**Background**

Small and mid-sized plants still stack cartons on pallets by hand at the end of the packing line. They have no room for a fenced robot cell, and they change products often. They need a collaborative palletizing robot arm that comes as a complete station, stands between two pallets and works beside people.

**Goals**

- Lift cartons of 20 kg, from 400 × 300 mm in plan and 200 to 400 mm high.
- Serve a pallet on either side, stacked to 2.2 m above the floor.
- Place six cartons a minute.
- Pick from conveyors that slope up to 15° in any direction.
- Operators must be able to start, stop and set it up at the station.

**Constraints**

- Pallets are 1,200 × 1,200 mm and about 150 mm high. They stand at most 650 mm apart, with nothing on the floor in their lanes. Pallet trucks push them home with up to 2 kN.
- No fence: ISO 10218 and ISO/TS 15066 apply, and the stop function must reach PL d.
- Users fit their own tools, so the arm ends in an ISO 9409-1-50-4-M6 face.
- Supply is 230 V single phase, 3.5 kW, and air at 6 bar.
- Protection is IP54.
- The station weighs at most 500 kg and is moved by forklift. It may be fixed to the concrete floor.
- Volume is 300 stations a year. This is a middle-priced product: cost matters, but not above uptime.
- The maker is a mid-sized machine builder with its own machining, sheet-metal, welding and assembly shops. Regular suppliers offer castings, forgings, plastics, extrusions, gears, coatings, electronics and catalogue drive parts.

**Design reasoning**

**What the far corner and the near carton ask**

1. **Reach.** I keep the frame 580 mm wide and put the arm's axis 900 mm behind the pallets' front edge. The farthest 400 × 300 carton then has its centre at 700 and 1,340 mm, a radius of 1,512 mm. The nearest lies at 440 mm. The joints sit side by side, which leaves the tool 240 − 215 + 140 = 165 mm out of the arm's plane, so in that plane the arm must reach 1,503 and 408 mm.

2. **Height.** The cups end 409 mm below the wrist axis. The wrist must therefore work from 759 mm (first layer) to 2,659 mm (50 mm over a full stack).

3. **A rising column instead of a fixed one.** The links are 960 and 840 mm.
   - On a fixed column at the best height, both ends of the stack need √(1,503² + 950²) = 1,778 mm of the 1,800, which is almost straight. With the elbow limited to 150°, nothing closer than 480 mm to the shoulder can be reached, so the near cartons at mid-height are lost.
   - With 600 mm of lift the shoulder moves from 1,358 to 1,958 mm. The worst corner needs 1,658 mm, and the shoulder can always stand 300 mm above or below the wrist.
   - A longer fixed arm would cure the far corner only, and load the shoulder more.

4. **Six axes.** Five would stack level cartons. A conveyor that slopes sideways needs the forearm roll as well.

**A shoulder that carries its own arm**

5. **Torque.** Carton and gripper are 26 kg, so at full stretch they ask 26 × 9.81 × 1.8 = 459 N m. With the arm's own weight I estimate 1,000 N m at the shoulder, 410 at the elbow and 110 at roll and wrist.

| Joints | Motor × ratio × efficiency | Rated | Peak | Brake |
|---|---|---|---|---|
| Base, shoulder | 8 × 160 × 0.8 | 1,020 N m | 1,534 N m | 10 × 160 = 1,600 N m |
| Elbow, roll | 3.7 × 160 × 0.8 | 470 N m | 841 N m | 640 N m |
| Wrist, tool | 1 × 160 × 0.8 | 125 N m | 229 N m | 192 N m |

   The shoulder has only 2 % in hand at full stretch. The pallet's far corner needs at most 1,534 mm, with the pallets 650 mm apart. On the first layer the upper arm lies level there, which leaves 590 + 280 = 870 N m. Full stretch stays open until the arm is weighed; above 1,020 N m the controller must limit the reach.

6. **Three joint sizes, each used twice.** One size would simplify stock, but the large gear, motor and brake weigh 13.0 kg against 1.9 kg for the small ones. Two large sets at the wrist would add 22 kg × 9.81 × 1.8 = 390 N m to a shoulder that has 20 to spare.

7. **Strain-wave gears round a hollow shaft.** They give 160:1 in one stage and leave lined bores of 19, 12 and 8 mm for power and bus. An outside harness would have to wrap round every joint. Each joint is a cartridge that slides into its housing, so a worn one is exchanged whole.

8. **Output bearings.** Cross-rollers take 1,890 N m of tilt at the base, where I estimate 1,580 in a brake stop, and 980 at the roll against 765. The small ones take 156 N m. That covers the 110 N m at roll and wrist, but the peaks of these two drives, 841 and 229 N m, could overload them in tilt, so the controller limits both to keep the tilt under 156 N m. A power cut closes their brakes whatever the controller does, and 640 and 192 N m are also more than 156. Such a stop is not covered yet: its tilt has to be worked out before release; if it is too high, wrist and tool need larger bearings. At full stretch the shoulder's spare 20 N m carry only 1.1 kg more at the wrist, so its load must then be worked out again.

**Joining housings that almost touch**

9. **Seams.** The base housing's branch ends 112 mm from an axis whose barrel has a radius of 95 mm. That leaves 17 mm, too little to put a 25 mm screw in from behind. A split ring with a 10° flank draws the faces together instead, with four screws driven from the side. Estimated slip torques are 2,000, 1,100 and 270 N m against peaks of 1,534, 841 and 229. The smallest has 18 % in hand.

10. **Links.** The upper arm is a 120 × 5 mm tube of 6061-T6, the forearm 86 × 4 mm. At their bored and countersunk ends, 1,534 and 841 N m give about 39 and 54 N/mm². The alloy yields at 240, but fatigue at the holes has still to be worked out. Stiffness sets the size: 255 N of carton and gripper bends the two tubes by about 2 mm at the wrist.

11. **Housings.** They are sand cast in A356 with walls of 4.5 to 6 mm. All six differ, so die casting would need six dies for 300 parts each, and milling from solid would turn most of the block into chips. Casting asks for cored hollows and 3 mm of stock on machined faces. The caps are 600 a year per size and are moulded in PC-ABS with 1° of draft.

**Lifting the arm without letting it sway or fall**

12. **Drive.** The moving mass asks about 1,650 N. The 25 × 5 ball screw with a 3.2 N m motor and 1.5:1 gearhead gives 2π × 3.2 × 1.5 × 0.9 / 0.005 = 5.4 kN, limited to 3.6 kN, and to 7.2 kN at peak. A belt would be faster but drops the arm if it breaks. A ball screw runs back under load, so the motor has a brake.

13. **Guide.** Two rails stand 250 mm apart on ground posts. Four carriages hold a welded steel column of 180 × 180 × 6 mm.

**Standing between two pallet lanes**

14. **Anchors, not ballast.** Stopping the stretched arm tips with an estimated 2,400 N m against the weight's 1,300. Ballast would add 1,100 / (0.33 × 9.81) = 340 kg and break the mass limit. Four M12 anchors hold it instead, with about 1 kN on each of two, which bear 7 kN. The front feet point forward and the rear ones stand behind the pallet stops, so the lanes stay clear.

15. **Pallet stops.** Each is a 10 mm plate, 100 mm high, that reaches 90 mm out. At 2 kN on its edge it sees 2,000 × 90 / 1,667 = 108 N/mm².

**Holding a carton that leaks**

16. **Gripper.** Two extruded bars carry 42 bellows cups, all inside a 400 × 300 mm carton. At 0.6 bar a cup with a 38 mm mouth pulls 68 N, so six already hold twice the carton's 196 N. The rest allow for tape and gaps. Flow valves in the nipples limit the leak.

**Power, stop and lines**

17. A 3 kW supply feeds 48 V through a 63 A breaker. The stop button and two radars trip a two-channel PL d relay. It drops the drive power and the separate line that feeds the brakes and switches the gate drivers on, so a stop does not depend on the drive boards' processors. The trunk cable hangs in a loop behind the column. The vacuum hose hangs in another, rises through the roof in a steel tube and follows the arm outside. Whether its loops allow every turn of the joints is to be tested.

**Making**

- Sawn and welded steel: frame and column. Faces that guide are machined after welding.
- Laser-cut and folded 1.5 mm sheet: cabinet. Laser-cut plate: stops, pads, mast plate, bridges, gripper plate.
- Turned: casings, shafts, hubs, fittings, clamps, tool flange, stem. Shafts and cable tubes are hardened and ground.
- Bought: gears, motors, brakes, encoders, bearings, rails, ball screw, cups, controls.

**Assembly and service**

1. Weld and coat the frame, anchor it and fit the controls.
2. Build the mast on its own plate: posts, prop rod, rails, column, ball screw, gearmotor. Screw it down from above.
3. Set the cabinet over it and run a bead of sealant along its lower edge, then fit its leaves and the hose riser.
4. Build and run in each cartridge, then slide it into its housing.
5. Stack foot, base, shoulder, upper arm, elbow, roll, forearm, wrist and tool, threading the leads. Close the caps, then fit the gripper.
6. For service, a cap comes off with four screws, and the lift motor comes out through the door. Its brake goes with it, and the ball screw would then let the arm drop. An M16 threaded rod therefore stands beside the ball screw, in a notch of the nut arm. Before the motor is loosened, the rod's nut is run up until it bears under the nut arm, which holds the lift at any height. The rod would buckle at about 8.6 kN, against 1,650 N. Once the motor is back, the nut is run down to the shelf again before the lift moves, as the drive could push the arm down onto it and bend the rod. With the lift right up the nut needs a few hundred turns, so the lift is driven down first if it still runs. Whether a hand has room for the nut at every height is to be tested.

**Check against the brief**

- 20 kg payload: met over the pallets, with about 870 of the shoulder's 1,020 N m. Full stretch, where the estimate leaves only 2 %, is to be tested, and so are fast moves, with the torque limits that the small bearings need.
- Both pallets, 2.2 m stack: met in reach, 1,658 of 1,800 mm, or 1,687 at the widest gap. Clear paths beside a full stack are to be tested.
- Six cartons a minute: to be tested. A half turn takes 1.5 s at full speed, but full lift takes 4 s, so the lift should not run its full stroke for each carton. What ISO/TS 15066 leaves of this speed beside people must be worked out.
- Sloping conveyor: met by forearm roll and wrist, which turn ±150° and ±180°; 15° asks at most 90° of roll.
- Operation at the station: met, with touchscreen and buttons on the cabinet.
- Lanes 650 mm apart and clear: met, 580 mm.
- 2 kN pallet push: to be tested. The stop itself sees 108 of the steel's 235 N/mm², but it also bends the beam's 4 mm wall, which may dent. The wall's stress is to be calculated before release; if it yields, it needs a doubler.
- ISO 10218, ISO/TS 15066, PL d: to be tested. The relay and radars are rated PL d, but the whole chain has yet to be calculated.
- Tool face: met, with four M6 on a 50 mm circle and a 31.5 mm bore.
- 230 V, 3.5 kW: missed if all runs at once, as supplies and lift drive give 3 + 0.24 + 1 = 4.2 kW, and the arm alone may take 4.5 kW for 5 s. The controller holds back the arm while the lift runs; it must also keep these peaks under 3.5 kW, which is to be tested.
- 6 bar air: met, inlet and ejector are made for it.
- IP54: to be tested on the arm; missed on the cabinet, whose roof has only a lip round the column and a brush round the riser. As there is 230 V inside, both openings need seals against dust and splashes before release. Bellows would have to fold 600 mm of lift into the 33 mm that stay free over the roof, so these seals have still to be worked out. Hatch and door lie on foam strips. Each has 16 screws, at most 150 mm apart, as four would leave the flat sheet free to bow, and spacers of 2 mm keep the foam from being crushed. A bead of sealant closes the cabinet's lower edge on the deck. Whether leaves and edge keep splashes out is to be tested.
- 500 kg: not shown. Frame 130, mast 100, cabinet with controls 75 and column with arm 150 make about 455 kg, to be weighed; if it is over, the solid posts must become lighter.
- Forklift: met for forks up to 40 mm thick, with 50 mm under the beams. They must go in between the feet, whose tabs leave only 34 mm. A pallet truck will not go under.
- Middle price: not costed.
- Uptime: open. The gears last 10,000 hours at mean torques of 688, 382 and 87 N m; the cycle's mean is still to be calculated.

The model doesn't have the bead of sealant or the seals round column and riser yet, and it still has the small bearings at wrist and tool.

design.py (build123d, millimetres) builds the pieces and their assembly, and ends with product, the parts list, where each made piece names the folder of its shop programs. Its other words: bodies: what moves as one, the first standing still; joins: how the copies of a body hold; joints: a tree, each at 0 in the pose drawn; stops: copies that meet at the end of a range; couples: gears, screws, belts and cables; cables: drawn only; order: each copy with the way it comes from, and how far; show: about six seconds of the product at work; stands: false if it is held, hung or bolted down; mounted: what a wall, door or bench holds; yearly: how many are made in a year; spec: the ratings, loads, sizes and flows of such a product; drives: what moves each axis; tools: tool points with their payload; unit: two parts of one bought reducer or screw. Part 1 of 5:

FILE: design.py
"""Six-axis collaborative palletizer: arm, vacuum gripper, lift column and cabinet."""

from collections import defaultdict
from dataclasses import dataclass
from functools import partial
from math import ceil, cos, hypot, radians, sin, sqrt, tan

from build123d import *


# ---------------------------------------------------------------- axes and pose
UPPER_ARM, FOREARM = 960, 840
SHOULDER_HEIGHT = 180  # foot to J2
SHOULDER_OFFSET, ELBOW_OFFSET, WRIST_OFFSET = 240, 215, 140  # sideways: out, back, out
UPPER_LEAN, FORE_LEAN = 34.5, 37  # both from the plumb line
LIFT_STROKE, LIFT = 600, 222
PAYLOAD_KG = 20  # carton; 26 kg with the gripper

# ---------------------------------------------------------------- screws and fits
PITCH = {3: 0.5, 4: 0.7, 5: 0.8, 6: 1, 8: 1.25, 10: 1.5, 12: 1.75, 16: 2, 9.728: 0.907, 18: 1, 20: 1.5, 22: 1, 25: 1.5, 75: 1.5}
CLEARANCE = {3: 3.4, 4: 4.5, 5: 5.5, 6: 6.6, 8: 9, 10: 11, 12: 13.5}
HEAD = {3: 5.5, 4: 7, 5: 8.5, 6: 10, 8: 13, 10: 16, 12: 18}  # ISO 4762
KEY = {3: 2.5, 4: 3, 5: 4, 6: 5, 8: 6, 10: 8, 12: 10}
G18 = 9.728  # G1/8 pipe thread
SUNK = 0.3  # countersunk heads lie this far under a round face
LEAD_IN = 0.5
SLIP, HUB_SLIP, FITTING_SLIP, BOND, DOWEL_SLIP = 0.04, 0.09, 0.12, 0.1, 0.02  # play, on the diameter; BOND in the links' laps on the radius
SLOT_PLAY = 1  # a pin's, along its slot
RING_FIT, BUSH_FIT = 0.01, 0.08  # interference in and on ball bearings, and in a plastic bush
TAP_LEAD = 1.5  # pitches by which a blind thread outruns its screw
CAST_STOCK = 3
DRILL_POINT = 118


@dataclass(frozen=True)
class Bolts:
    """A ring of screws: thread, length, count and pitch circle."""

    m: int
    length: int
    count: int
    circle: float = 0


@dataclass(frozen=True)
class Bearing:
    name: str
    bore: int
    outside: int
    width: int
    grams: int


# ---------------------------------------------------------------- joint cartridges
OUTPUT_PROUD = 2  # output face ahead of the reducer's flange
SEAM, CLAMP_PLAY, CLAMP_SLIT = 1, 1, 1.5  # of a seam's clamp: from the output face, off the flanges' rims, and each half from the middle
CLAMP_FLANK = 10  # the wedge locks itself
SEAM_PIN_H, PIN_SLIP = 4, 0.03  # lower than the spigot, which enters first; the gap for the bond of its shank
PILOT, SPLINE_PILOT, NOSE_GAP = 6, 2, 0.2  # lengths of the centring spigots on the hub's two faces and in the circular spline, and the play at that one's end
GREASE_CORD, GLAND_W, GLAND_DEPTH = 1.5, 2, 1.15  # the O-rings that close the reducer's grease chamber
LAND_PLAY = 0.2  # between the casing's flange and its land in the housing, filled with thermal paste
SEAL_LIP, WAVE_SPRING, SEAT_LIP, SEAT_RIM = 2, 1, 3, 5
RETAINER_T, RETAINER_LAP, RETAINER_RIM, RETAINER_SCREW_OFFSET = 1.5, 1.5, 6.5, 3  # the ring behind the front bearing; lap, rim and screws from that bearing's outside
RETAINER_SCREWS = Bolts(3, 8, 3)
RELIEF_CORNER = 10  # at the closed end of the rear seat's groove for the motor's leads
FLAT = 1  # depth of the shaft's driving flats
ROTOR_HUB, ROTOR_WEB = 3, 5  # walls of the rotor's hub, and of the web that carries its rim
ENCODER_ROOM, BOARD_T, BRIDGE_GAP, BRIDGE_RIM, SOCKET_H = 11, 1.6, 5, 4, 8
BRIDGE_ROOM, BRIDGE_WEB, GROMMET_LIP, GROMMET_LAP = 1.5, 1.5, 1, 1.5  # over the tail bearing: room, then the web that holds the leads' grommet
LINER, TUBE_PROUD, BELL, BUSH_WALL = 0.5, 5, 3, 2.5  # the cable tube's sleeve; its end stands out of the hub and carries a bell-mouthed bush
MOUNT_W, MOUNT_L, MOUNT_H, MOUNT_T, MOUNT_FLAT = 8, 16, 5, 2.5, 0.6  # the cable tie's mount, on a flat of the motor casing
TIE_W, TIE_T, LEAD_GAP = 2.5, 1, 0.5
RING_TOP, RING_GAP, SET_SCREW = 8, 0.4, 3  # the encoder rings' tracks over the brake, their gap to the read head, and their screws' thread
BOARD_POSTS, SEAT_SCREWS, SEAT_SCREW_START = (135, 315), 4, 65
PAD_GAP, PAD_T, WINDOW = 2, 2.5, 12  # board over the rear seat, the thermal pad between them, and the seat's window for the brake's leads
PIN_GAP, PAD_Y = 5, 2  # below this y the seat keeps further off the board, where the live pins of terminals and plugs stand out
SPIGOT, SPIGOT_PLAY, WELL, WELL_WALL = 13, 0.5, 6.5, 2  # a cap's screws lie in wells, which stand on the housing's spigot
CAP_DRAFT, FIN_SLOPE, FACET_SLOPE = 1, 7, 14
FINS, FIN_BAND, FIN_H, FIN_T = 6, 0.68, 2.5, 1.8  # the band ends at this share of the radius
CORD, GROOVE_Z, GROOVE_W, GROOVE_DEPTH = 2, 8.5, 2.7, 1.3
RIM_GAP = 0.6  # a cap bears on its wells alone; its rim, with the gate's scar, keeps off the housing's shoulder
PRY_W, PRY_H, PRY_ANGLE = 10, 2, 60  # two notches in each cap's rim
BRAKE_WIRE, BRAKE_PITCH, SENSOR_WIRE, BUS_WIRE = 1.2, 2, 1.6, 2.8
WIRE = {10: 5.6, 6: 4.4, 4: 3.6, 1.5: 2.2, 0.5: 1.5}  # mm2: diameter, fine strands in 180 C insulation


@dataclass(frozen=True)
class Sockets:
    """Where the leads end on a drive board. The phases and 48 V have lugs on screw terminals, 48 V with another thread on each pole; the rest have keyed plugs."""

    pitch: int  # of the terminals
    motor_y: int
    inlet: tuple  # the plus pole; the minus lies toward -y
    outlet: tuple  # behind the board's fuse
    outlet_pitch: int
    tube_bus: tuple
    branch_bus: tuple
    sensor: tuple
    brake_y: int

    motor = property(lambda k: [(n * k.pitch, k.motor_y) for n in (-1, 0, 1)])
    supply = property(lambda k: [k.inlet, (k.inlet[0], k.inlet[1] - k.pitch)])
    fused = property(lambda k: [k.outlet, (k.outlet[0], k.outlet[1] - k.outlet_pitch)])


@dataclass(frozen=True)
class Size:
    """One size of joint. z runs along its axis from the housing's mouth (0) to the cap."""

    name: str
    shell: int  # housing
    wall: float
    rear_bore: int
    mouth_ring: int
    cap_h: int
    cap_wall: float
    cap_edge: int
    cap_screws: Bolts
    gear_size: int  # strain-wave reducer with cross-roller bearing
    ratio: int
    gear: int
    gear_length: int
    flange: int
    flange_t: int
    race: int
    race_w: int
    roller: int
    tilt: int  # N m that the cross-roller bearing may carry
    cup: int
    spline_w: int
    spline_pilot: int
    gear_grams: tuple  # outer ring, inner ring, circular spline, flexspline, wave generator
    mount: Bolts
    gear_bolts: Bolts
    from_behind: bool  # a large race leaves no room for them in front
    output: Bolts
    output_dowel: int
    hub: int  # flange of the output hub, and of the link that is clamped to it
    hub_t: int
    hub_web: int
    hub_recess: int
    hub_pilot: int
    hub_spigot: int
    hub_pin: int
    lip: int  # depth of the clamp's grip
    clamp_lip: int  # its thickness behind the link's flange
    collar: int  # the link behind the clamp
    clamp: int
    clamp_screws: Bolts
    bearing: Bearing  # motor shaft
    shaft_bore: int
    rotor_seat: int
    seal: int
    seal_w: int
    tube_seal: int
    tube_seal_w: int
    stator: int  # frameless motor
    winding: int
    rotor: int
    rotor_rim: int  # magnets and the iron behind them
    stack: int
    end_turn: int
    motor_nm: tuple  # rated, peak
    motor_grams: tuple
    casing: int
    casing_flange_t: int
    post: int
    seat_screw: int  # length
    brake: int
    brake_w: int
    brake_nm: float
    brake_grams: int
    brake_bolts: Bolts
    tail: Bearing  # cable tube
    tube_bore: int
    bridge_angle: int  # its arms pass between the board's terminals
    board: int
    sockets: Sockets
    phase: float  # a motor lead
    wire_r: float  # the leads pass the casing at this radius
    rated: int  # N m at the joint: the lesser of the reducer's limit for mean torque and the motor's rating at 80 % efficiency
    peak: int  # the reducer's repeated peak
    speed: int
    phase_relief: int = 0  # depth of the groove in the rear seat's face, in which thick motor leads start their bend

    radius = property(lambda s: s.shell / 2)
    shaft = property(lambda s: s.bearing.bore)
    post_circle = property(lambda s: (s.stator + s.casing) / 2)
    bridge_posts = property(lambda s: (s.bridge_angle, s.bridge_angle + 180))
    spigot = property(lambda s: s.shell - 2 * (s.cap_wall + SPIGOT_PLAY))
    groove = property(lambda s: s.spigot - 2 * GROOVE_DEPTH)
    bridge_t = property(lambda s: s.tail.width + BRIDGE_ROOM + BRIDGE_WEB)
    track = property(lambda s: s.tail.bore + 1)  # the cable tube's outside
    nose_ring = property(lambda s: s.cup + 1)  # bores of the grease chamber's O-rings
    pilot_ring = property(lambda s: s.hub_pilot - 3)
    x_mount = property(lambda s: s.casing / 2 - MOUNT_FLAT)
    z_out = property(lambda s: -s.flange_t - OUTPUT_PROUD)
    z_hub = property(lambda s: s.z_out - s.hub_t)
    neck = property(lambda s: s.hub - 2 * s.lip)
    link_flange_t = property(lambda s: s.lip + 2)
    hub_rim = property(lambda s: s.hub_t / 2 - 1)
    seam_depth = property(lambda s: s.link_flange_t + s.clamp_lip + SEAM / 2)  # from the link's face to its shoulder
    casing_flange = property(lambda s: s.gear - 1)
    rear_seat = property(lambda s: min(s.gear_bolts.circle - HEAD[s.gear_bolts.m] - 1, s.board) if s.from_behind else s.board)  # the gear's screws pass it
    z_land = property(lambda s: s.z_gear + s.casing_flange_t)
    z_rim = property(lambda s: s.z_board - PAD_GAP)
    z_phase = property(lambda s: s.z_rear - s.end_turn + s.phase / 2)
    z_gear = property(lambda s: s.z_out + s.gear_length)
    z_spline = property(lambda s: s.z_gear - s.spline_w)
    z_wave = property(lambda s: s.z_gear - SPLINE_PILOT - 1)
    z_nose = property(lambda s: s.z_gear - SPLINE_PILOT + NOSE_GAP)
    z_seal = property(lambda s: s.z_gear + SEAL_LIP)
    z_bearing = property(lambda s: s.z_seal + s.seal_w)
    z_web = property(lambda s: s.z_bearing + s.bearing.width)
    z_stack = property(lambda s: s.z_web + s.end_turn + 1)
    z_rear = property(lambda s: s.z_stack + s.stack + s.end_turn + 1)
    z_brake = property(lambda s: s.z_rear + s.bearing.width + WAVE_SPRING + SEAT_LIP)
    z_encoder = property(lambda s: s.z_brake + s.brake_w)
    z_board = property(lambda s: s.z_encoder + ENCODER_ROOM)
    z_bridge = property(lambda s: s.z_board + BOARD_T + BRIDGE_GAP)
    z_tail = property(lambda s: s.z_bridge + s.tail.width)
    z_top = property(lambda s: s.z_bridge + s.bridge_t)
    z_mouth = property(lambda s: s.z_out - s.hub_web - TUBE_PROUD)
    z_tie = property(lambda s: s.z_rear - MOUNT_W / 2)


# Reducers' limits for mean torque: 1096, 586 and 140 N m. Their life of 10,000 hours at 2000 rpm holds for 688, 382 and 87 N m, which a palletizing cycle's mean stays under.
# Tilt on the output bearings at the drives' peaks or in a brake stop: 1,580 N m at the base and 765 at the forearm roll. Their static ratings of 77 and 49 kN allow
# 1,890 and 980 N m with a safety of 3.
# The motors are rings of many poles, each tooth with its own coil. Their rated torques ask 16 kPa at the air gap, which a shut housing bears for long.
LARGE = Size(
    "Large", shell=190, wall=6, rear_bore=164, mouth_ring=22, cap_h=32, cap_wall=3, cap_edge=11, cap_screws=Bolts(3, 8, 4, 172),
    gear_size=50, ratio=160, gear=160, gear_length=70, flange=189, flange_t=20, race=148, race_w=25, roller=10, tilt=1890, cup=127, spline_w=20, spline_pilot=137,
    gear_grams=(3700, 2950, 1450, 400, 1050), mount=Bolts(6, 25, 12, 175), gear_bolts=Bolts(6, 50, 16, 147), from_behind=True, output=Bolts(10, 25, 8, 84), output_dowel=8,
    hub=154, hub_t=14, hub_web=10, hub_recess=104, hub_pilot=50, hub_spigot=112, hub_pin=6, lip=7, clamp_lip=6, collar=174, clamp=184, clamp_screws=Bolts(6, 30, 4),
    bearing=Bearing("6907", 35, 55, 10, 75), shaft_bore=28, rotor_seat=41, seal=47, seal_w=5, tube_seal=34, tube_seal_w=4,
    stator=115, winding=107, rotor=86, rotor_rim=6, stack=44, end_turn=6, motor_nm=(8, 15), motor_grams=(1600, 750), casing=133, casing_flange_t=18, post=4, seat_screw=40,
    brake=110, brake_w=20, brake_nm=10, brake_grams=1100, brake_bolts=Bolts(4, 20, 3, 98),
    tail=Bearing("6805", 25, 37, 7, 22), tube_bore=20, bridge_angle=45, board=140, sockets=Sockets(14, 42, (30, -7), (52, -7), 14, (-28, 0), (26, -38), (-50, 30), -50),
    phase=WIRE[10], phase_relief=3, wire_r=76, rated=1020, peak=1534, speed=120)
MEDIUM = Size(
    "Medium", shell=156, wall=5, rear_bore=130, mouth_ring=18, cap_h=29, cap_wall=3, cap_edge=9, cap_screws=Bolts(3, 8, 4, 138),
    gear_size=40, ratio=160, gear=130, gear_length=60, flange=155, flange_t=18, race=120, race_w=22, roller=8, tilt=980, cup=102, spline_w=16, spline_pilot=110,
    gear_grams=(2000, 1650, 800, 230, 620), mount=Bolts(5, 25, 12, 143), gear_bolts=Bolts(5, 40, 12, 119), from_behind=True, output=Bolts(8, 20, 8, 66), output_dowel=6,
    hub=116, hub_t=12, hub_web=8, hub_recess=81, hub_pilot=36, hub_spigot=88, hub_pin=4, lip=6, clamp_lip=6, collar=134, clamp=142, clamp_screws=Bolts(5, 25, 4),
    bearing=Bearing("6805", 25, 37, 7, 22), shaft_bore=20, rotor_seat=28, seal=32, seal_w=4, tube_seal=24, tube_seal_w=3,
    stator=85, winding=79, rotor=63, rotor_rim=5, stack=38, end_turn=6, motor_nm=(3.7, 9.5), motor_grams=(770, 400), casing=101, casing_flange_t=16, post=3, seat_screw=35,
    brake=80, brake_w=18, brake_nm=4, brake_grams=520, brake_bolts=Bolts(3, 20, 3, 70),
    tail=Bearing("6803", 17, 26, 5, 8), tube_bore=13, bridge_angle=45, board=108, sockets=Sockets(11, 31, (23, -5), (42, -5), 11, (-22, 0), (21, -28), (-41, 21), -38),
    phase=WIRE[4], wire_r=60, rated=470, peak=841, speed=120)
SMALL = Size(
    "Small", shell=104, wall=4.5, rear_bore=84, mouth_ring=13, cap_h=24, cap_wall=2.5, cap_edge=5, cap_screws=Bolts(3, 8, 4, 90),
    gear_size=25, ratio=160, gear=85, gear_length=42, flange=100, flange_t=9, race=64, race_w=14, roller=4, tilt=156, cup=62, spline_w=12, spline_pilot=69,
    gear_grams=(640, 270, 230, 60, 150), mount=Bolts(3, 12, 12, 92), gear_bolts=Bolts(3, 40, 12, 75), from_behind=False, output=Bolts(5, 16, 6, 39), output_dowel=4,
    hub=77, hub_t=10, hub_web=7, hub_recess=50, hub_pilot=26, hub_spigot=55, hub_pin=3, lip=4, clamp_lip=4, collar=94, clamp=98, clamp_screws=Bolts(3, 16, 4),
    bearing=Bearing("6804", 20, 32, 7, 18), shaft_bore=15, rotor_seat=23, seal=26, seal_w=4, tube_seal=19, tube_seal_w=3,
    stator=60, winding=55, rotor=43, rotor_rim=4, stack=22, end_turn=4, motor_nm=(1, 2.6), motor_grams=(240, 135), casing=74, casing_flange_t=12, post=3, seat_screw=30,
    brake=56, brake_w=14, brake_nm=1.2, brake_grams=200, brake_bolts=Bolts(3, 16, 3, 48),
    tail=Bearing("6801", 12, 21, 5, 6), tube_bore=9, bridge_angle=30, board=77, sockets=Sockets(11, 22, (21, -3), (31, -10), 2, (-19, 0), (14, -28), (-32, 8), -33),
    phase=WIRE[1.5], wire_r=40, rated=125, peak=229, speed=180)


# ---------------------------------------------------------------- links
@dataclass(frozen=True)
class Tube:
    d: int
    wall: int
    start: int  # from the link's first axis
    end: int
    screws: Bolts
    clamps: tuple  # where the hose is held

    bore = property(lambda t: t.d - 2 * t.wall)
    seat = property(lambda t: t.bore + 1)  # both ends are bored for their spigots


@dataclass(frozen=True)
class Fitting:
    """Flanged end of the upper arm."""

    flange: int
    pilot: int
    bolts: Bolts


FITTING_T, FITTING_H, FITTING_PILOT, FITTING_WALL, TUBE_LAP = 12, 32, 5, 7, 32  # pilot, wall and lap
SHOULDER_FITTING = Fitting(164, 124, Bolts(8, 20, 8, 144))
ELBOW_FITTING = Fitting(150, 116, Bolts(6, 16, 12, 135))
SHOULDER_BRANCH, ELBOW_BRANCH, WRIST_BRANCH = 120, 104, 58
UPPER_TUBE = Tube(120, 5, SHOULDER_BRANCH + FITTING_H, UPPER_ARM - ELBOW_BRANCH - FITTING_H, Bolts(5, 12, 6), (222, 770))
FORE_TUBE = Tube(86, 4, 160, FOREARM - WRIST_BRANCH, Bolts(5, 10, 4), (176, 704))
HOSE, HOSE_OFFSET, CLAMP_W, CLAMP_T = 22, 95, 20, 1


# ---------------------------------------------------------------- housings
@dataclass(frozen=True)
class Housing:
    """A barrel along z with a flaring branch along x. below, above: from the branch's axis to mouth and cap."""

    name: str
    size: Size
    below: int
    above: int
    root: int  # the branch's diameter at the barrel's axis
    collar: int
    length: float
    collar_w: int
    bore: int
    bore_depth: int
    ring: int  # length of the thick wall behind the branch's end
    blend: int
    takes: object  # a Size (its hub), a Fitting or a Tube

    shoulder = property(lambda h: h.below + h.above - h.size.cap_h)
    top = property(lambda h: h.shoulder + SPIGOT)
    branch = property(lambda h: Plane((0, 0, h.below), x_dir=(0, 0, 1), z_dir=(1, 0, 0)).location)


def hub_housing(name, size, below, above, root, blend, offset, other):
    """A housing whose branch is clamped to the hub of the other joint, whose own branch lies offset away."""
    s = other.size
    return Housing(name, size, below, above, root, s.collar, offset - other.below + s.z_hub, s.lip + 1, s.hub_spigot, PILOT + 1, s.seam_depth + 4, blend, s)


J2 = Housing("Shoulder", LARGE, 92, 124, 140, SHOULDER_FITTING.flange, SHOULDER_BRANCH, 8, SHOULDER_FITTING.pilot, FITTING_PILOT + 1, 23, 6, SHOULDER_FITTING)
J3 = Housing("Elbow", MEDIUM, 84, 104, 84, ELBOW_FITTING.flange, ELBOW_BRANCH, 8, ELBOW_FITTING.pilot, FITTING_PILOT + 1, 18, 5, ELBOW_FITTING)
J5 = Housing("Wrist", SMALL, 52, 90, 76, FORE_TUBE.d, WRIST_BRANCH + TUBE_LAP, TUBE_LAP, FORE_TUBE.bore - 8, 0, TUBE_LAP + 2, 4, FORE_TUBE)
J1 = hub_housing("Base", LARGE, 90, 140, 122, 5, SHOULDER_OFFSET, J2)
J4 = hub_housing("Roll", MEDIUM, 78, 118, 100, 8, ELBOW_OFFSET, J3)
J6 = hub_housing("Tool", SMALL, 50, 92, 62, 4, WRIST_OFFSET, J5)

FOOT, FOOT_T, FOOT_CORNER, FOOT_DRAFT, FOOT_NECK = 190, 22, 18, 1.5, 182
FOOT_BOLTS, FOOT_DOWEL = 152, 8  # M12 on this square
FOOT_PINS = (FOOT_BOLTS / 2 + 6, 48)
J1_Z = SHOULDER_HEIGHT - J1.below
FOOT_H, FOOT_BORE = J1_Z + LARGE.z_hub, 144

# ---------------------------------------------------------------- tool flange and gripper, down from the J5 axis
TOOL_FACE, TOOL_STEP, TOOL_WAIST, TOOL_TAPER, TOOL_NOSE = 112, 94, 80, 11, 66
ISO_SPIGOT, ISO_RECESS, ISO_DOWEL, ISO_BOLTS = 63, 31.5, 6, Bolts(6, 20, 4, 50)  # ISO 9409-1-50-4-M6
STEM, STEM_BORE, STEM_FLANGE_T, STEM_PILOT, STEM_BOLTS = 38, 14, 12, 18, Bolts(5, 16, 4, 28)
STEM_DOWEL, STEM_DOWELS = 5, (0, 90, 180)
STEM_DOWEL_SLIP = 0.1  # play of the dowels at both ends of the stem, whose holes are reamed apart; they clock the gripper and back its screws up
PLATE_TOP, PLATE_X, PLATE_Y, PLATE_T, PLATE_CORNER = 301, 110, 240, 12, 8
BAR_L, BAR_W, BAR_H, BAR_Y = 316, 130, 48, 75
BAR_ROOF, BAR_FLOOR, BAR_SIDE, BAR_BOSS, BAR_RIB_Y, BAR_RIB_H, BAR_GROOVE = 4, 6, 3.5, 11, 35, 16, 1.5  # inside
BAR_BOLT_X, PORT_X, SWITCH_X = 40, -145, -95
END_T, END_CORNER, GASKET_T, GASKET_SQUEEZE = 10, 3, 1, 0.2
CUP_D, CUP_H, CUP_ROWS, CUP_COLUMNS, CUP_PITCH = 41, 48, 3, 7, 44
STEM_CLAMPS, STEM_CLAMP_H, STEM_CLAMP_W, STEM_CLAMP_RIM, STEM_CLAMP_SLIT = (179, 233), 26, 24, 5, 0.5
MANIFOLD_X, MANIFOLD_TOP, MANIFOLD_L, AIR_TUBE = -42, 158, 108, 8

# ---------------------------------------------------------------- base frame
FRAME_REAR, FRAME_FRONT, FRAME_W = -400, 990, 580
BEAM_W, BEAM_H, BEAM_WALL, BEAM_CORNER = 80, 120, 4, 8
JOISTS = (90, 330)  # under the mast
DECK_Z, DECK_T, DECK_INSET = 180, 10, 10
BEAM_Z = DECK_Z - DECK_T - BEAM_H
TAB_L, TAB_W, TAB_T, PLUG_T = 180, 60, 16, 4
REAR_FOOT_Y, FRONT_FOOT_X, FRONT_FOOT_Y = 350, FRAME_FRONT + 45, 245  # the front feet point forward, which leaves both pallet lanes open
PAD_D, PAD_H, LUG_L, LUG_W = 80, 8, 65, 50  # a foot's plate, and the lug that reaches out from under its tab
ANCHOR, ANCHOR_DEPTH = 12, 80
STOP_X, STOP_L, STOP_H, STOP_T, STOP_SENSOR = -300, 90, 100, 10, 50  # a pallet is pushed along the side beam up to here
SENSOR, SENSOR_L = 18, 70
CLEAT_H, CLEAT_T, CLEAT_SCREWS = 25, 10, (-220, 200, 560, 880)

# ---------------------------------------------------------------- lift
COLUMN, COLUMN_WALL, COLUMN_CORNER, COLUMN_Z, COLUMN_TOP_T = 180, 6, 12, 200, 15
FOOT_Z0 = 1178  # lift right down: 25 of room for a finger under the column's top, even with the buffers squeezed
COLUMN_L = FOOT_Z0 - COLUMN_TOP_T - COLUMN_Z
TRUNK_THREAD, TRUNK_Z, GLAND_H = 25, 100, 24
SADDLE_W, SADDLE_H, SADDLE_T, SADDLE_SEAT = 310, 310, 16, 13
SADDLE_CLAMPING = (-60, 60), (-120, -40, 40)  # holes that hold it on the mill
RAIL_Y, RAIL_W, RAIL_H, RAIL_Z, GUIDE_H = 125, 23, 22, 195, 40  # profile rail 25
RAIL_PIN, RAIL_PINS = 6, range(270, 1110, 260)  # a rail is pressed against these before it is screwed down
CARRIAGE_W, CARRIAGE_L, CARRIAGE_HOLES, CARRIAGE_THREAD, CARRIAGES = 48, 80, 35, 8, (50, 265)  # 15 of rail to spare at each end
RAIL_SCREWS = range(RAIL_Z + 45, 1110, 60)
POST_X, POST_W, POST_T, POST_TOP = COLUMN / 2 + SADDLE_SEAT + GUIDE_H, 120, 40, 1120
POST_STOCK = 0.4  # ground off the rail's seat and the foot
POST_MID = POST_X + POST_W / 2
POST_BOLTS, POST_DOWEL_X, POST_PIN_X, POST_DOWEL, SHELF_BOLTS = (30, 65, 100), 47.5, 82.5, 8, (45, 100)
MAST_X, MAST_L, MAST_W, MAST_T, MAST_BOLTS, MAST_WINDOW = 217, 146, 352, 19, (112, 324), (104, 160)  # the plate that both posts stand on
MAST_PAD_W, MAST_PAD_T = 76, 13
POST_Z = DECK_Z + MAST_PAD_T + MAST_T
SHELF_T, SHELF_W, SHELF_Z = 20, 2 * RAIL_Y - POST_T, 395
SCREW_X, SCREW_D, SCREW_LEAD, JOURNAL, SHELF_BORE = 210, 25, 5, 20, 36
TOP_BEARING = Bearing("6204", JOURNAL, 47, 14, 105)
SUPPORT, LOCK_NUT_T, DRIVE_END, COUPLING = (-30, -2), 11, 15, (-92, -46)  # two bearings 7204, under the shelf
NUT_D, NUT_L, NUT_FLANGE, NUT_FLANGE_T, NUT_BOLTS, NUT_PLAY = 40, 51, 62, 12, Bolts(6, 25, 4, 51), 1  # the nut finds its own place before it is screwed down
ARM_W, ARM_T, ARM_L = 170, 25, 146
NUT_SEAT_D, NUT_SEAT = 68, 23  # the nut's seat is faced to this thickness after welding, square to the carriages' seats
BUFFER_X, BUFFER_Y, BUFFER_D, BUFFER_H, BUFFER_STUD = 190, 60, 50, 30, 10  # 550 N/mm each: peak force and weight together squeeze a pair by 8
ARM_Z = SHELF_Z + SHELF_T + BUFFER_H
TOP_SHELF_Z = ARM_Z + ARM_T + LIFT_STROKE + BUFFER_H
PROP, PROP_X, PROP_Y, PROP_SLOT = 16, 238, -50, 18  # a threaded rod, set with threadlocker; its nut runs free and is turned up under the nut arm before the lift motor comes off
PROP_L = TOP_SHELF_Z + SHELF_T - 5 - SHELF_Z
LIMIT_X, LIMIT_GAP, LIMITS = 62, 4, (ARM_Z - 2, ARM_Z + ARM_T + LIFT_STROKE + 2)  # the switches look through a post at the nut arm's edge
MOTOR, MOTOR_L, MOTOR_SHAFT, BRACKET_H, MOTOR_BOLTS, BRACKET_BOLTS = 80, 170, 19, 100, Bolts(5, 16, 4, 90), Bolts(6, 30, 4, 84)
MOTOR_PILOT, MOTOR_FLANGE_T, GEARHEAD_L = 70, 8, 52
GUIDE_X, GUIDE_L, GUIDE_W, GUIDE_TOP, GUIDE_BORE_Z, GUIDE_SCREWS = 37, 113, 34, 44, 26, (45, 60)
RISER, RISER_WALL, RISER_LAP, RISER_BEND, RISER_DROP = 28, 1.5, 60, 66, 650  # the tube that takes the hose through the roof
RISER_X, RISER_Y = 310, -(FOOT + GUIDE_W) / 2

# ---------------------------------------------------------------- cabinet
CABINET_REAR, CABINET_FRONT, CABINET_W = -290, 950, 380
KNEE_Z, ROOF_Z, SLOPE_X, ROOF_SEAM = 915, 1130, 690, 130
SHEET_T, BEND_R, CORNER = 1.5, 3, 35  # the two front corners are bevelled
SCREEN_W, SCREEN_H, SCREEN_RIM, SCREEN_S = 340, 235, 16, 208  # S: up the slope from the knee
SCREEN_T, BEZEL, GLASS_T, GLASS_ROOM, GLASS_BED = 12, 21, 2, 1.5, 1
BUTTON_S, BUTTONS, STOP_Y, PANEL_HOLE = 45, (10, 55, 100), -120, 22.5
ISOLATOR, ISOLATOR_Y, ISOLATOR_Z = 66, -90, 655
VENT, VENT_RIM, FRONT_VENT, SIDE_VENT = 150, 14, (-55, 300), (380, 1020)
LAMP_X, ROOF_OPENING = 320, FOOT + 6
WIPER_T, WIPER_LAP = 1, 6  # edge profile that closes the roof round the column
MAINS_GLAND, SIGNAL_BOX, SIGNAL_BOX_SIZE = (-130, 500), (20, 400), (60, 160, 35)  # y, z in the rear wall
HOSE_THREAD, INLET_THREAD = 75, 20
BRUSH_BORE, BRUSH_L, BRUSH_T = 68, 12, 1.5  # only bristles touch the riser, which may stray 20 each way
HOSE_CREST = 970  # the hose arches this high from the ejector to its clamp
HOSE_CLAMP, HOSE_SLACK = (RISER_X, 160, 830), 340  # the hose hangs from here to the riser; the length of its loop's two legs
AIR_INLET, WALL_EARTH, PLATE_EARTH = (-80, 400), (-90, 560), (470, 620)  # y, z in the rear wall; along and up the control plate
DECK_EARTHS, LEAF_EARTH_Z = ((-160, 130), (820, -90)), 300  # for the straps of hatch and door
TRUNK, TRUNK_BEND, TRUNK_CLAMP = 16, 80, (-266, 150, 720)  # the trunk cable hangs from here to the column
RUN_Y, RUN_Z, RUN_CLIPS = -168, (236, 250, 261, 270), (-100, 310, 560)  # trunk, mains, air and signals lie along the wall
BOX_X, BOX_SIZE, FRONT_BOX, FRONT_BOX_SIZE = -195, (120, 260, 60), (410, -120), (70, 120, 60)
HATCH = (-120, 130, 225, 1122)  # x and z of its edges
DOOR = (330, 910, 225, 850)  # over the controls
DOOR_LAP = 30
LEAF_GAP, STRIP_W, LEAF_PITCH = 2, 8, 150  # a leaf lies on spacers, which leave this gap for its foam strip; the strip runs inside the screws
KEYHOLE, KEYHOLE_DROP, PULL, PULL_Z = 11, 9, (90, 40, 16), 620  # a leaf hangs on its two upper corner screws until it is lifted off by its pull
PANEL_X, PANEL_L, PANEL_H, PANEL_FOOT, PANEL_T, PANEL_Y = 385, 510, 660, 50, 5, 110  # control plate
EAR, EAR_T = 14, 3
# Name: bought as, place on the control plate (along, up), size (along, up, deep), grams
CONTROLS = {
    "Breaker": ("two-pole circuit breaker 230 V 20 A with residual current trip 30 mA", (468, 160), (36, 90, 75), 220),
    "Drive supply": ("power supply 230 V to 48 V 3 kW, 4.5 kW for 5 s, short-circuit proof", (170, 170), (278, 178, 64), 4000),
    "Brake chopper": ("shunt regulator 48 V, 300 W, 5 kW peak, with thermal cut-out", (375, 160), (60, 130, 110), 900),
    "Logic supply": ("power supply 230 V to 24 V 120 W, short-circuit proof", (175, 550), (40, 125, 115), 600),
    "Safety relay": ("two-channel safety controller 24 V, PL d, with delayed outputs", (310, 360), (45, 100, 120), 300),
    "Contactors": ("pair of contactors 48 V 100 A, coils 24 V, with force-guided auxiliary contacts 48 V 3 A and terminal block", (430, 360), (90, 120, 110), 1200),
    "Precharge unit": ("precharge unit 48 V: force-guided relay 16 A, coil 24 V, and resistor 4.7 ohm with thermal cut-out", (430, 262), (90, 45, 70), 250),
    "Controller": ("robot controller 24 V 30 W with CAN FD master", (140, 360), (220, 150, 70), 1800),
    "Lift drive": ("servo drive 230 V 1 kW with STO and brake output", (70, 550), (80, 160, 150), 1400),
    "Ejector": ("vacuum ejector 6 bar 400 l/min with regulator, 24 V valves, check valve and filter", (330, 530), (200, 80, 80), 1300),
    "DC breaker": ("circuit breaker 63 A for 80 V DC", (478, 530), (27, 90, 75), 180),
    "Release supply": ("power supply 230 V to 48 V 120 W, limited to 2.5 A", (300, 615), (125, 55, 110), 600),
}


# ================================================================ sketches and holes
class R(float):
    """Marks a corner's size as a radius; a plain number is a chamfer."""


def section(outline, plane=Plane.XZ):
    """A sketch from corners (u, v) or (u, v, chamfer or R)."""
    with BuildSketch(plane) as sketch:
        Polygon(*[corner[:2] for corner in outline], align=None)
        for u, v, *size in outline:
            if size:
                corner = sketch.vertices().sort_by_distance((u, v, 0))[0]
                (fillet if isinstance(size[0], R) else chamfer)(corner, float(size[0]))
    return sketch.sketch


def ring(inside, outside, z0, z1):
    return [(inside / 2, z0), (outside / 2, z0), (outside / 2, z1), (inside / 2, z1)]


def spin(outline, mode=Mode.ADD, at=Location()):
    """Revolves an outline (radius, z) about the z axis of at, into the part that is being built."""
    plane = Plane(at)
    revolve(section(outline, Plane(plane.origin, plane.x_dir, -plane.y_dir)), Axis(plane.origin, plane.z_dir), mode=mode)


def block(x, y, z, mode=Mode.ADD):
    """A box between three pairs of limits."""
    with Locations((sum(x) / 2, sum(y) / 2, sum(z) / 2)):
        Box(x[1] - x[0], y[1] - y[0], z[1] - z[0], mode=mode)


def both(size):
    return -size / 2, size / 2


def facing(point, normal):
    """The mouth of a hole, or a screw's seat: z points out of the material."""
    return Plane(tuple(point), z_dir=tuple(normal)).location


def circle(d, count, z, way=1, start=None):
    """Mouths on a pitch circle, on a face that looks up (1) or down (-1); the first lies half a pitch off x."""
    angles = [radians((180 / count if start is None else start) + 360 * k / count) for k in range(count)]
    return [facing((d / 2 * cos(a), d / 2 * sin(a), z), (0, 0, way)) for a in angles]


def at_angles(d, angles, z, way=1):
    return [at for angle in angles for at in circle(d, 1, z, way, angle)]


def round_about(d, count, z, start=None):
    """Mouths round a cylinder."""
    return [facing(at.position, (at.position.X, at.position.Y, 0)) for at in circle(d, count, z, 1, start)]


def grid(xs, ys, z, way=1):
    return [facing((x, y, z), (0, 0, way)) for x in xs for y in ys]


def moved(frame, places):
    return [frame * at for at in places]


@dataclass
class Holes:
    """Like holes. depth: of the full diameter; thread and seat: depths of the thread and of the counterbore."""

    places: list
    d: float
    depth: float
    m: float = 0
    thread: float = 0
    seat_d: float = 0
    seat: float = 0
    cone: float = 0  # 90 degree countersink, across
    reamed: bool = False

    point = property(lambda h: h.d / 2 / tan(radians(DRILL_POINT / 2)))
    seats = property(lambda h: [at * Pos(0, 0, -(SUNK if h.cone else h.seat)) for at in h.places])


def plain(places, m, through, seat=0):
    return Holes(places, CLEARANCE[m], through + 0.5, m, seat_d=HEAD[m] + 1 if seat else 0, seat=seat)


def countersunk(places, m, through):
    return Holes(places, CLEARANCE[m], through + 0.5, m, cone=2.24 * m + 2 * SUNK)


def tapped(places, m, thread):
    return Holes(places, round(20 * (m - PITCH[m])) / 20, thread + 2.5 * PITCH[m], m, thread)


def reamed(places, d, depth):
    return Holes(places, d, depth, reamed=True)


def drill(*patterns):
    """Cuts holes into the part that is being built."""
    for h in patterns:
        r = h.d / 2
        if h.thread:
            mouth = [(h.m / 2, 0), (h.m / 2, -h.thread), (r, -h.thread)]
        elif h.seat:
            mouth = [(h.seat_d / 2, 0), (h.seat_d / 2, -h.seat), (r, -h.seat)]
        else:
            mouth = [(h.cone / 2, 0), (r, r - h.cone / 2)] if h.cone else [(r, 0)]
        tool = Solid.revolve(section([(0, 0), *mouth, (r, -h.depth), (0, -h.depth - h.point)]).face(), 360, Axis.Z)
        with Locations(*h.places):
            add(tool, mode=Mode.SUBTRACT)


def turned(outline, holes=()):
    with BuildPart() as piece:
        spin(outline)
        drill(*holes)
    return piece.part


# ================================================================ standard parts
def make_screw(standard, m, length):
    r, tip = m / 2, 0.6 * PITCH[m]
    if standard == "ISO4762":
        top, head = m, [(r, 0), (HEAD[m] / 2, 0), (HEAD[m] / 2, m, m / 10)]
    elif standard == "ISO10642":
        top, head = 0, [(r, -0.62 * m), (1.12 * m, 0)]
    else:
        top, head = 0.55 * m, [(r, 0), (0.95 * m, 0), (0.95 * m, 0.1 * m), (0.75 * m, 0.38 * m), (0.42 * m, 0.55 * m)]
    with BuildPart() as screw:
        spin([(0, -length), (r, -length, tip), *head, (0, top)])
        with BuildSketch(Plane.XY.offset(top)):
            RegularPolygon((KEY[m] if standard == "ISO4762" else 0.6 * m) / 2, 6, major_radius=False)
        extrude(amount=-0.45 * m, mode=Mode.SUBTRACT)
    return screw.part


def make_dowel(d, length):
    return turned([(0, 0), (d / 2, 0, d / 10), (d / 2, length, d / 10), (0, length)])


def make_set_screw(m, length):
    with BuildPart() as screw:
        spin([(0, -length), (m / 2, -length, 0.6 * PITCH[m]), (m / 2, 0), (0, 0)])
        with BuildSketch():
            RegularPolygon(m / 4, 6, major_radius=False)
        extrude(amount=-0.45 * m, mode=Mode.SUBTRACT)
    return screw.part


def make_hexagon(flats, height, bore=0, bore_depth=0, stud=0, stud_length=0):
    """Nuts, stand-offs and fittings: a hexagon on z = 0, bored from its top, with a stud below."""
    with BuildPart() as piece:
        with BuildSketch():
            RegularPolygon(flats / 2, 6, major_radius=False)
        extrude(amount=height)
        if stud:
            spin(ring(0, stud, -stud_length, 0))
        if bore:
            spin(ring(0, bore, height - (bore_depth or height), height), Mode.SUBTRACT)
    return piece.part


def make_bearing_ring(b, outer):
    play, radial, z = 0.03 * outer, (b.outside - b.bore) / 2, b.width / 2
    r, ball, half = b.bore / 2 + 0.32 * radial + play, 0.1 * radial, b.width / 5 - play
    track = [(r, 0), (r, z - half), (r - ball, z - half), (r - ball, z + half), (r, z + half), (r, b.width)]
    seat = (b.outside if outer else b.bore) / 2
    return turned([*track, (seat, b.width, 0.3), (seat, 0, 0.3)])


def make_o_ring(bore, cord):
    with BuildPart() as piece:
        Torus((bore + cord) / 2, cord / 2)
    return piece.part


def make_diamond_pin(d):
    """Its shank lies above z = 0 and is set with retaining compound; its head bears on two lands only, along y."""
    r, shank = d / 2, (d - PIN_SLIP) / 2
    with BuildPart() as piece:
        spin([(0, -SEAM_PIN_H), (r, -SEAM_PIN_H, d / 10), (r, 0), (0, 0)])
        extrude(section([(0.7 * r, 0), (0, 1.4 * r), (-0.7 * r, 0), (0, -1.4 * r)], Plane.XY), -SEAM_PIN_H, mode=Mode.INTERSECT)
        spin([(0, 0), (shank, 0), (shank, 1.5 * d, d / 10), (0, 1.5 * d)])
    return piece.part


def pin_seat(s, *pins):
    """For the shank of a diamond pin."""
    return reamed([facing(at.position, -Plane(at).z_dir) for at in pins], s.hub_pin, 1.5 * s.hub_pin + 1)


def pin_socket(s, at):
    """For its head."""
    return reamed([at], s.hub_pin + SLIP, SEAM_PIN_H + 1)


def thread(male, m, start, end, pitch=None):
    return {"male": male, "d": m, "pitch": pitch or PITCH[m], "from": list(start), "to": list(end)}


def threads(*patterns):
    return [thread(False, h.m, at.position, (at * Pos(0, 0, -h.thread)).position) for h in patterns for at in h.places]


# ================================================================ joint cartridge, in the joint's coordinates
def mount_holes(s):
    return plain(circle(s.mount.circle, s.mount.count, -s.flange_t, -1), s.mount.m, s.flange_t, s.mount.m + 0.5)


def gear_holes(s):
    """The screws that clamp outer ring, circular spline and motor casing together."""
    b = s.gear_bolts
    if s.from_behind:
        return plain(circle(b.circle, b.count, s.z_land), b.m, s.casing_flange_t + s.spline_w)
    return plain(circle(b.circle, b.count, -s.flange_t, -1), b.m, s.gear_length, s.z_gear + s.flange_t + 1.6 * b.m - b.length)


def gear_threads(s):
    """In the outer ring if the screws come from behind, else in the casing."""
    b = s.gear_bolts
    if s.from_behind:
        return tapped(circle(b.circle, b.count, s.z_spline), b.m, b.length - s.casing_flange_t - s.spline_w + 2)
    return tapped(circle(b.circle, b.count, s.z_gear, -1), b.m, 2 * b.m)


def gear_dowels(s):
    """Two pins share the joint's torque with the screws. The reducer's maker reams their holes through circular spline and outer ring together."""
    return reamed(circle(s.gear_bolts.circle, 2, s.z_gear, 1, 90), s.gear_bolts.m, s.spline_w + 2 * s.gear_bolts.m + 1)


def gear_dowel_length(s):
    """They end under the spline's face, clear of the casing."""
    return 2 * ceil(s.spline_w / 2 + s.gear_bolts.m - 1)


def casing_pin(s):
    """The pilot centres the motor casing in the circular spline; this one diamond pin only sets its angle."""
    return Pos(s.gear_bolts.circle / 2, 0, s.z_gear)


def output_dowels(s):
    """Two pins share the output's torque with the screws. They are set in the inner ring with retaining compound, so that no press bears on the rollers."""
    return reamed(circle(s.output.circle, 2, s.z_out, -1, 0), s.output_dowel + DOWEL_SLIP, 1.5 * s.output_dowel + 1)


def output_threads(s):
    return tapped(circle(s.output.circle, s.output.count, s.z_out, -1), s.output.m, s.output.length - s.hub_web + TAP_LEAD * PITCH[s.output.m])


def mount_pin(s):
    """The housing's bore centres the reducer; this one diamond pin only sets its angle."""
    return Pos(-s.mount.circle / 2, 0, 0)


def rollers(s, play):
    """The crossed rollers' track, as it stands out of the inner ring."""
    r, z, half = s.race / 2 + play, s.z_out + OUTPUT_PROUD / 2 + s.race_w / 2, s.roller / sqrt(2)
    return [(r, z - half), (r + half, z), (r, z + half)]


def make_bearing_outer(s):
    r, end, bore = (s.gear - SLIP) / 2, s.z_out + s.race_w, s.cup / 2 + 2
    outline = [(s.race / 2 + 0.05, -s.flange_t), (s.flange / 2, -s.flange_t, LEAD_IN), (s.flange / 2, 0, LEAD_IN), (r, 0), (r, s.z_spline),
               (bore, s.z_spline), (bore, end + 1), (s.race / 2 + 0.05, end + 1), *rollers(s, 0.05)[::-1]]
    return turned(outline, [mount_holes(s), gear_threads(s) if s.from_behind else gear_holes(s), gear_dowels(s), pin_socket(s, mount_pin(s))])


def make_bearing_inner(s):
    end = s.z_out + s.race_w
    return turned([(s.hub_pilot / 2, s.z_out, LEAD_IN), (s.race / 2, s.z_out), *rollers(s, 0), (s.race / 2, end), (s.hub_pilot / 2, end)],
                  [output_threads(s), output_dowels(s)])


def make_circular_spline(s):
    r, bore, floor = (s.gear - SLIP) / 2, s.cup / 2 + 0.1, s.z_gear - SPLINE_PILOT
    outline = [(bore, s.z_spline), (r, s.z_spline), (r, s.z_gear, LEAD_IN), (s.spline_pilot / 2, s.z_gear), (s.spline_pilot / 2, floor), (bore, floor)]
    return turned(outline, [gear_holes(s), gear_dowels(s), pin_socket(s, casing_pin(s))])


def make_flexspline(s):
    z, r, boss = s.z_out + s.race_w, s.cup / 2, s.output.circle / 2
    return turned([(s.hub_pilot / 2, z), (boss, z), (boss, z + 1), (r, z + 1, R(2)), (r, s.z_wave), (r - 0.8, s.z_wave), (r - 0.8, z + 1.8, R(1.2)),
                   (boss, z + 1.8), (boss, z + 5), (s.hub_pilot / 2, z + 5)])


def key_flat(s, z0, z1):
    """Fills a bore to the shaft's flat."""
    block((s.shaft / 2 - FLAT, s.shaft / 2 + 1), both(s.shaft / 2), (z0, z1))


def make_wave_generator(s):
    z, bore, hub, rim, r = s.z_spline + 1, (s.shaft + SLIP) / 2, s.shaft / 2 + 5, s.cup * 0.38, s.cup / 2 - 0.9
    nose, seat = z - s.tube_seal_w - 1, s.tube_seal / 2
    with BuildPart() as piece:
        spin([(bore, z), (seat - 1, z), (seat - 1, z - 1), (seat, z - 1), (seat, nose, 0.3), (hub, nose), (hub, z + 3), (rim, z + 3), (rim, z), (r, z), (r, s.z_wave), (bore, s.z_wave)])
        key_flat(s, z, s.z_wave)
    return piece.part


def make_stator(s):
    bore, z0, z1 = s.rotor / 2 + 0.6, s.z_stack, s.z_stack + s.stack
    r, coil, turn = (s.stator - BOND) / 2, s.winding / 2, R(s.end_turn / 2)
    return turned([(bore, z0), (bore + 1, z0), (bore + 1, z0 - s.end_turn, turn), (coil, z0 - s.end_turn, turn), (coil, z0), (r, z0), (r, z1), (coil, z1),
                   (coil, z1 + s.end_turn, turn), (bore + 1, z1 + s.end_turn, turn), (bore + 1, z1), (bore, z1)])


def make_rotor(s):
    z0, z1, deep = s.z_stack, s.z_stack + s.stack, (s.stack - ROTOR_WEB) / 2
    with BuildPart() as piece:
        spin(ring(s.rotor_seat, s.rotor, z0, z1))
        for span in ((z0, z0 + deep), (z1 - deep, z1)):
            spin(ring(s.rotor_seat + 2 * ROTOR_HUB, s.rotor - 2 * s.rotor_rim, *span), Mode.SUBTRACT)
    return piece.part


def make_lip_seal(shaft, outside, z0, z1):
    """Its open side, at z0, faces the grease."""
    r, lip = outside / 2, shaft / 2
    return turned([(lip, z0 + 0.5), (lip + 0.8, z0 + 0.5), (lip + 0.8, z1 - 1), (r - 1, z1 - 1), (r - 1, z0), (r, z0), (r, z1), (lip + 0.4, z1), (lip, z0 + 1.5)])


def make_wave_spring(s):
    return turned(ring(s.bearing.outside - 6, s.bearing.outside - 0.5, s.z_brake - SEAT_LIP - WAVE_SPRING, s.z_brake - SEAT_LIP))


def brake_holes(s):
    b = s.brake_bolts
    return plain(circle(b.circle, b.count, s.z_encoder), b.m, s.brake_w, s.brake_w + 6 - b.length)


def make_brake_magnet(s):
    with BuildPart() as piece:
        spin([(s.shaft / 2 + 4, s.z_brake), (s.brake / 2, s.z_brake), (s.brake / 2, s.z_encoder, 1), (s.shaft / 2 + 4, s.z_encoder)])
        spin(ring(0, s.brake_bolts.circle - 9, s.z_brake + 2, s.z_brake + 5), Mode.SUBTRACT)
        drill(brake_holes(s))
    return piece.part


def make_brake_disc(s):
    with BuildPart() as piece:
        spin(ring(s.shaft + BOND, s.shaft + 7, s.z_brake + 0.5, s.z_encoder - 1))
        spin(ring(s.shaft + 6, s.brake_bolts.circle - 11, s.z_brake + 2.1, s.z_brake + 4.9))
        key_flat(s, s.z_brake + 0.5, s.z_encoder - 1)
    return piece.part


def ring_screws(s):
    """The set screws of motor ring and output ring, in line with the rear seat's window; each is as long as its ring's wall."""
    return [Holes([facing((0, -bore / 2 - wall, s.z_encoder + z), (0, -1, 0))], SET_SCREW, wall + 0.5, SET_SCREW, wall + 0.5)
            for bore, wall, z in ((s.shaft, 10, 3), (s.tail.bore, 3, RING_TOP + 3))]


def make_motor_ring(s):
    r, z = (s.shaft + SLIP) / 2, s.z_encoder
    with BuildPart() as piece:
        spin([(r, z + 0.5), (r + 9.9, z + 0.5), (r + 9.9, z + RING_TOP), (r + 5, z + RING_TOP), (r + 5, z + 5.5), (r, z + 5.5)])
        key_flat(s, z + 0.5, z + 5.5)
        drill(ring_screws(s)[0])
    return piece.part


def make_output_ring(s):
    r, z = (s.tail.bore + SLIP) / 2, s.z_encoder + RING_TOP
    return turned([(r, z - 2), (s.shaft / 2 + 4, z - 2), (s.shaft / 2 + 4, z), (r + 2.9, z), (r + 2.9, z + 6), (r, z + 6)], [ring_screws(s)[1]])


def head_span(s):
    """Radii between which the read head lies under the board."""
    return s.tail.bore / 2 + 3.5, s.shaft / 2 + 11


def make_read_head(s):
    inner, outer = head_span(s)
    with BuildPart() as piece:
        block(both(10), (-outer, -inner), (s.z_encoder + RING_TOP + RING_GAP, s.z_board))
    return piece.part

def casing_outline(s):
    z, flange, pilot, c = s.z_gear, s.casing_flange / 2, (s.spline_pilot - SLIP) / 2, LEAD_IN
    bore, nose, seat, relief = s.shaft / 2 + 1, s.cup / 2 - 1.5, (s.bearing.outside - RING_FIT) / 2, s.winding / 2 + 1
    return [(bore, z), (nose, z), (nose, s.z_nose), (pilot, s.z_nose, 0.3), (pilot, z), (flange, z, c),
            (flange, z + s.casing_flange_t, c), (s.casing / 2, z + s.casing_flange_t), (s.casing / 2, s.z_rear, c), (s.stator / 2, s.z_rear, c),
            (s.stator / 2, s.z_stack), (relief, s.z_stack), (relief, s.z_web), (seat, s.z_web, c), (seat, s.z_bearing), (s.seal / 2, s.z_bearing, 0.3),
            (s.seal / 2, s.z_seal), (bore, s.z_seal)]


def phase_notch(s):
    """Width and floor of the notch that casing and rear seat leave for the motor's leads."""
    return ceil(3 * s.phase + SENSOR_WIRE + 3), s.z_stack + s.stack


def nose_groove(s):
    """For the O-ring against the circular spline."""
    middle = s.nose_ring + GREASE_CORD
    return ring(middle - GLAND_W, middle + GLAND_W, s.z_nose, s.z_nose - NOSE_GAP + GLAND_DEPTH)


def mount_place(s):
    """On the casing's flat, at the height of the tie."""
    return Pos(s.x_mount, 0, s.z_tie)


def mount_screw(x):
    return [facing((x, 0, MOUNT_W - MOUNT_L), (1, 0, 0))]


def retainer_holes(s):
    b = RETAINER_SCREWS
    return plain(circle(s.bearing.outside + 2 * RETAINER_SCREW_OFFSET, b.count, RETAINER_T), b.m, RETAINER_T)


def retainer_threads(s):
    """Blind, so that the grease chamber stays shut."""
    b = RETAINER_SCREWS
    return tapped(moved(Pos(0, 0, s.z_web - RETAINER_T), retainer_holes(s).places), b.m, ceil(b.length - RETAINER_T + TAP_LEAD * PITCH[b.m]))


def retainer_sketch(s):
    """It laps the front bearing's outer ring alone, and passes over the shaft's collar."""
    holes = retainer_holes(s)
    with BuildSketch() as sketch:
        Circle(s.bearing.outside / 2 + RETAINER_RIM)
        Circle(s.bearing.outside / 2 - RETAINER_LAP, mode=Mode.SUBTRACT)
        with Locations(*moved(Pos(0, 0, -RETAINER_T), holes.places)):
            Circle(holes.d / 2, mode=Mode.SUBTRACT)
    return sketch.sketch


def make_bearing_retainer(s):
    return plate(retainer_sketch(s), RETAINER_T)


def casing_holes(s):
    return [gear_holes(s) if s.from_behind else gear_threads(s), pin_seat(s, casing_pin(s)),
            tapped(circle(s.post_circle, SEAT_SCREWS, s.z_rear, 1, SEAT_SCREW_START), s.post, 2.5 * s.post + 1),
            tapped(moved(mount_place(s), mount_screw(0)), 3, s.x_mount - s.stator / 2 + 0.5), retainer_threads(s)]


def make_motor_casing(s):
    width, floor = phase_notch(s)
    with BuildPart() as piece:
        spin(casing_outline(s))
        spin(nose_groove(s), Mode.SUBTRACT)
        block(both(width), (0, s.casing), (floor, s.z_rear), Mode.SUBTRACT)
        block((s.x_mount, s.casing), both(s.casing), (s.z_rear - MOUNT_L, s.z_rear), Mode.SUBTRACT)
        drill(*casing_holes(s))
    return piece.part


def make_tie_mount():
    """x = 0 on the casing; the tie passes under its saddle at z = 0."""
    with BuildPart() as piece:
        block((0, MOUNT_T), both(MOUNT_W), (MOUNT_W / 2 - MOUNT_L, 0))
        block((0, MOUNT_H), both(MOUNT_W), both(MOUNT_W))
        block((MOUNT_T - TIE_T - 0.3, MOUNT_T), both(MOUNT_W), both(TIE_W + 0.5), Mode.SUBTRACT)
        drill(plain(mount_screw(MOUNT_T), 3, MOUNT_T))
    return piece.part


def bundle(d):
    """x, y and diameter of core 0 (48 V), 1 (0 V) and 2 (bus), about the middle of the three."""
    y = (d + LEAD_GAP) / 2
    x = sqrt(((d + BUS_WIRE) / 2 + LEAD_GAP) ** 2 - y ** 2) / 3
    return (x, y, d), (x, -y, d), (-2 * x, 0, BUS_WIRE)


def tied_bundle(d):
    """The same three as they lie on the tie's mount, the bus uppermost."""
    return [(MOUNT_H + d / 2 + bundle(d)[0][0] - x, y, size) for x, y, size in bundle(d)]


def make_cable_tie(d):
    with BuildPart() as piece:
        with BuildSketch() as held:
            for x, y, size in (*tied_bundle(d), *[(x, y, 1) for x in (MOUNT_T + 0.5, MOUNT_H) for y in both(MOUNT_W)]):
                with Locations((x, y)):
                    Circle(size / 2)
            make_hull()
        with BuildSketch() as band:
            offset(held.sketch, TIE_T)
            with Locations((MOUNT_H, MOUNT_W / 2 + 3)):
                Rectangle(4, 4)
            add(held.sketch, mode=Mode.SUBTRACT)
        extrude(band.sketch, TIE_W / 2, both=True)
    return piece.part


def shaft_outline(s, stock=0):
    """stock: left on the two journals for grinding."""
    bore, r, seat, z0, z1 = s.shaft_bore / 2, (s.shaft + RING_FIT) / 2 + stock, (s.rotor_seat - BOND) / 2, s.z_spline + 1, s.z_encoder + 5
    collar = s.rotor_seat / 2 + 2
    return [(bore, z0), (r, z0, LEAD_IN), (r, s.z_web), (seat, s.z_web), (seat, s.z_web + 2), (collar, s.z_web + 2, 0.3), (collar, s.z_stack, 0.3),
            (seat, s.z_stack), (seat, s.z_rear, 0.3), (r, s.z_rear), (r, z1, LEAD_IN), (bore, z1)]


def shaft_flats(s):
    """Where the flats for wave generator and brake lie."""
    return (s.z_spline, s.z_wave), (s.z_brake + 0.5, s.z_encoder + 6)


def make_motor_shaft(s):
    with BuildPart() as piece:
        spin(shaft_outline(s))
        for span in shaft_flats(s):
            block((s.shaft / 2 - FLAT, s.shaft), both(s.shaft), span, Mode.SUBTRACT)
    return piece.part
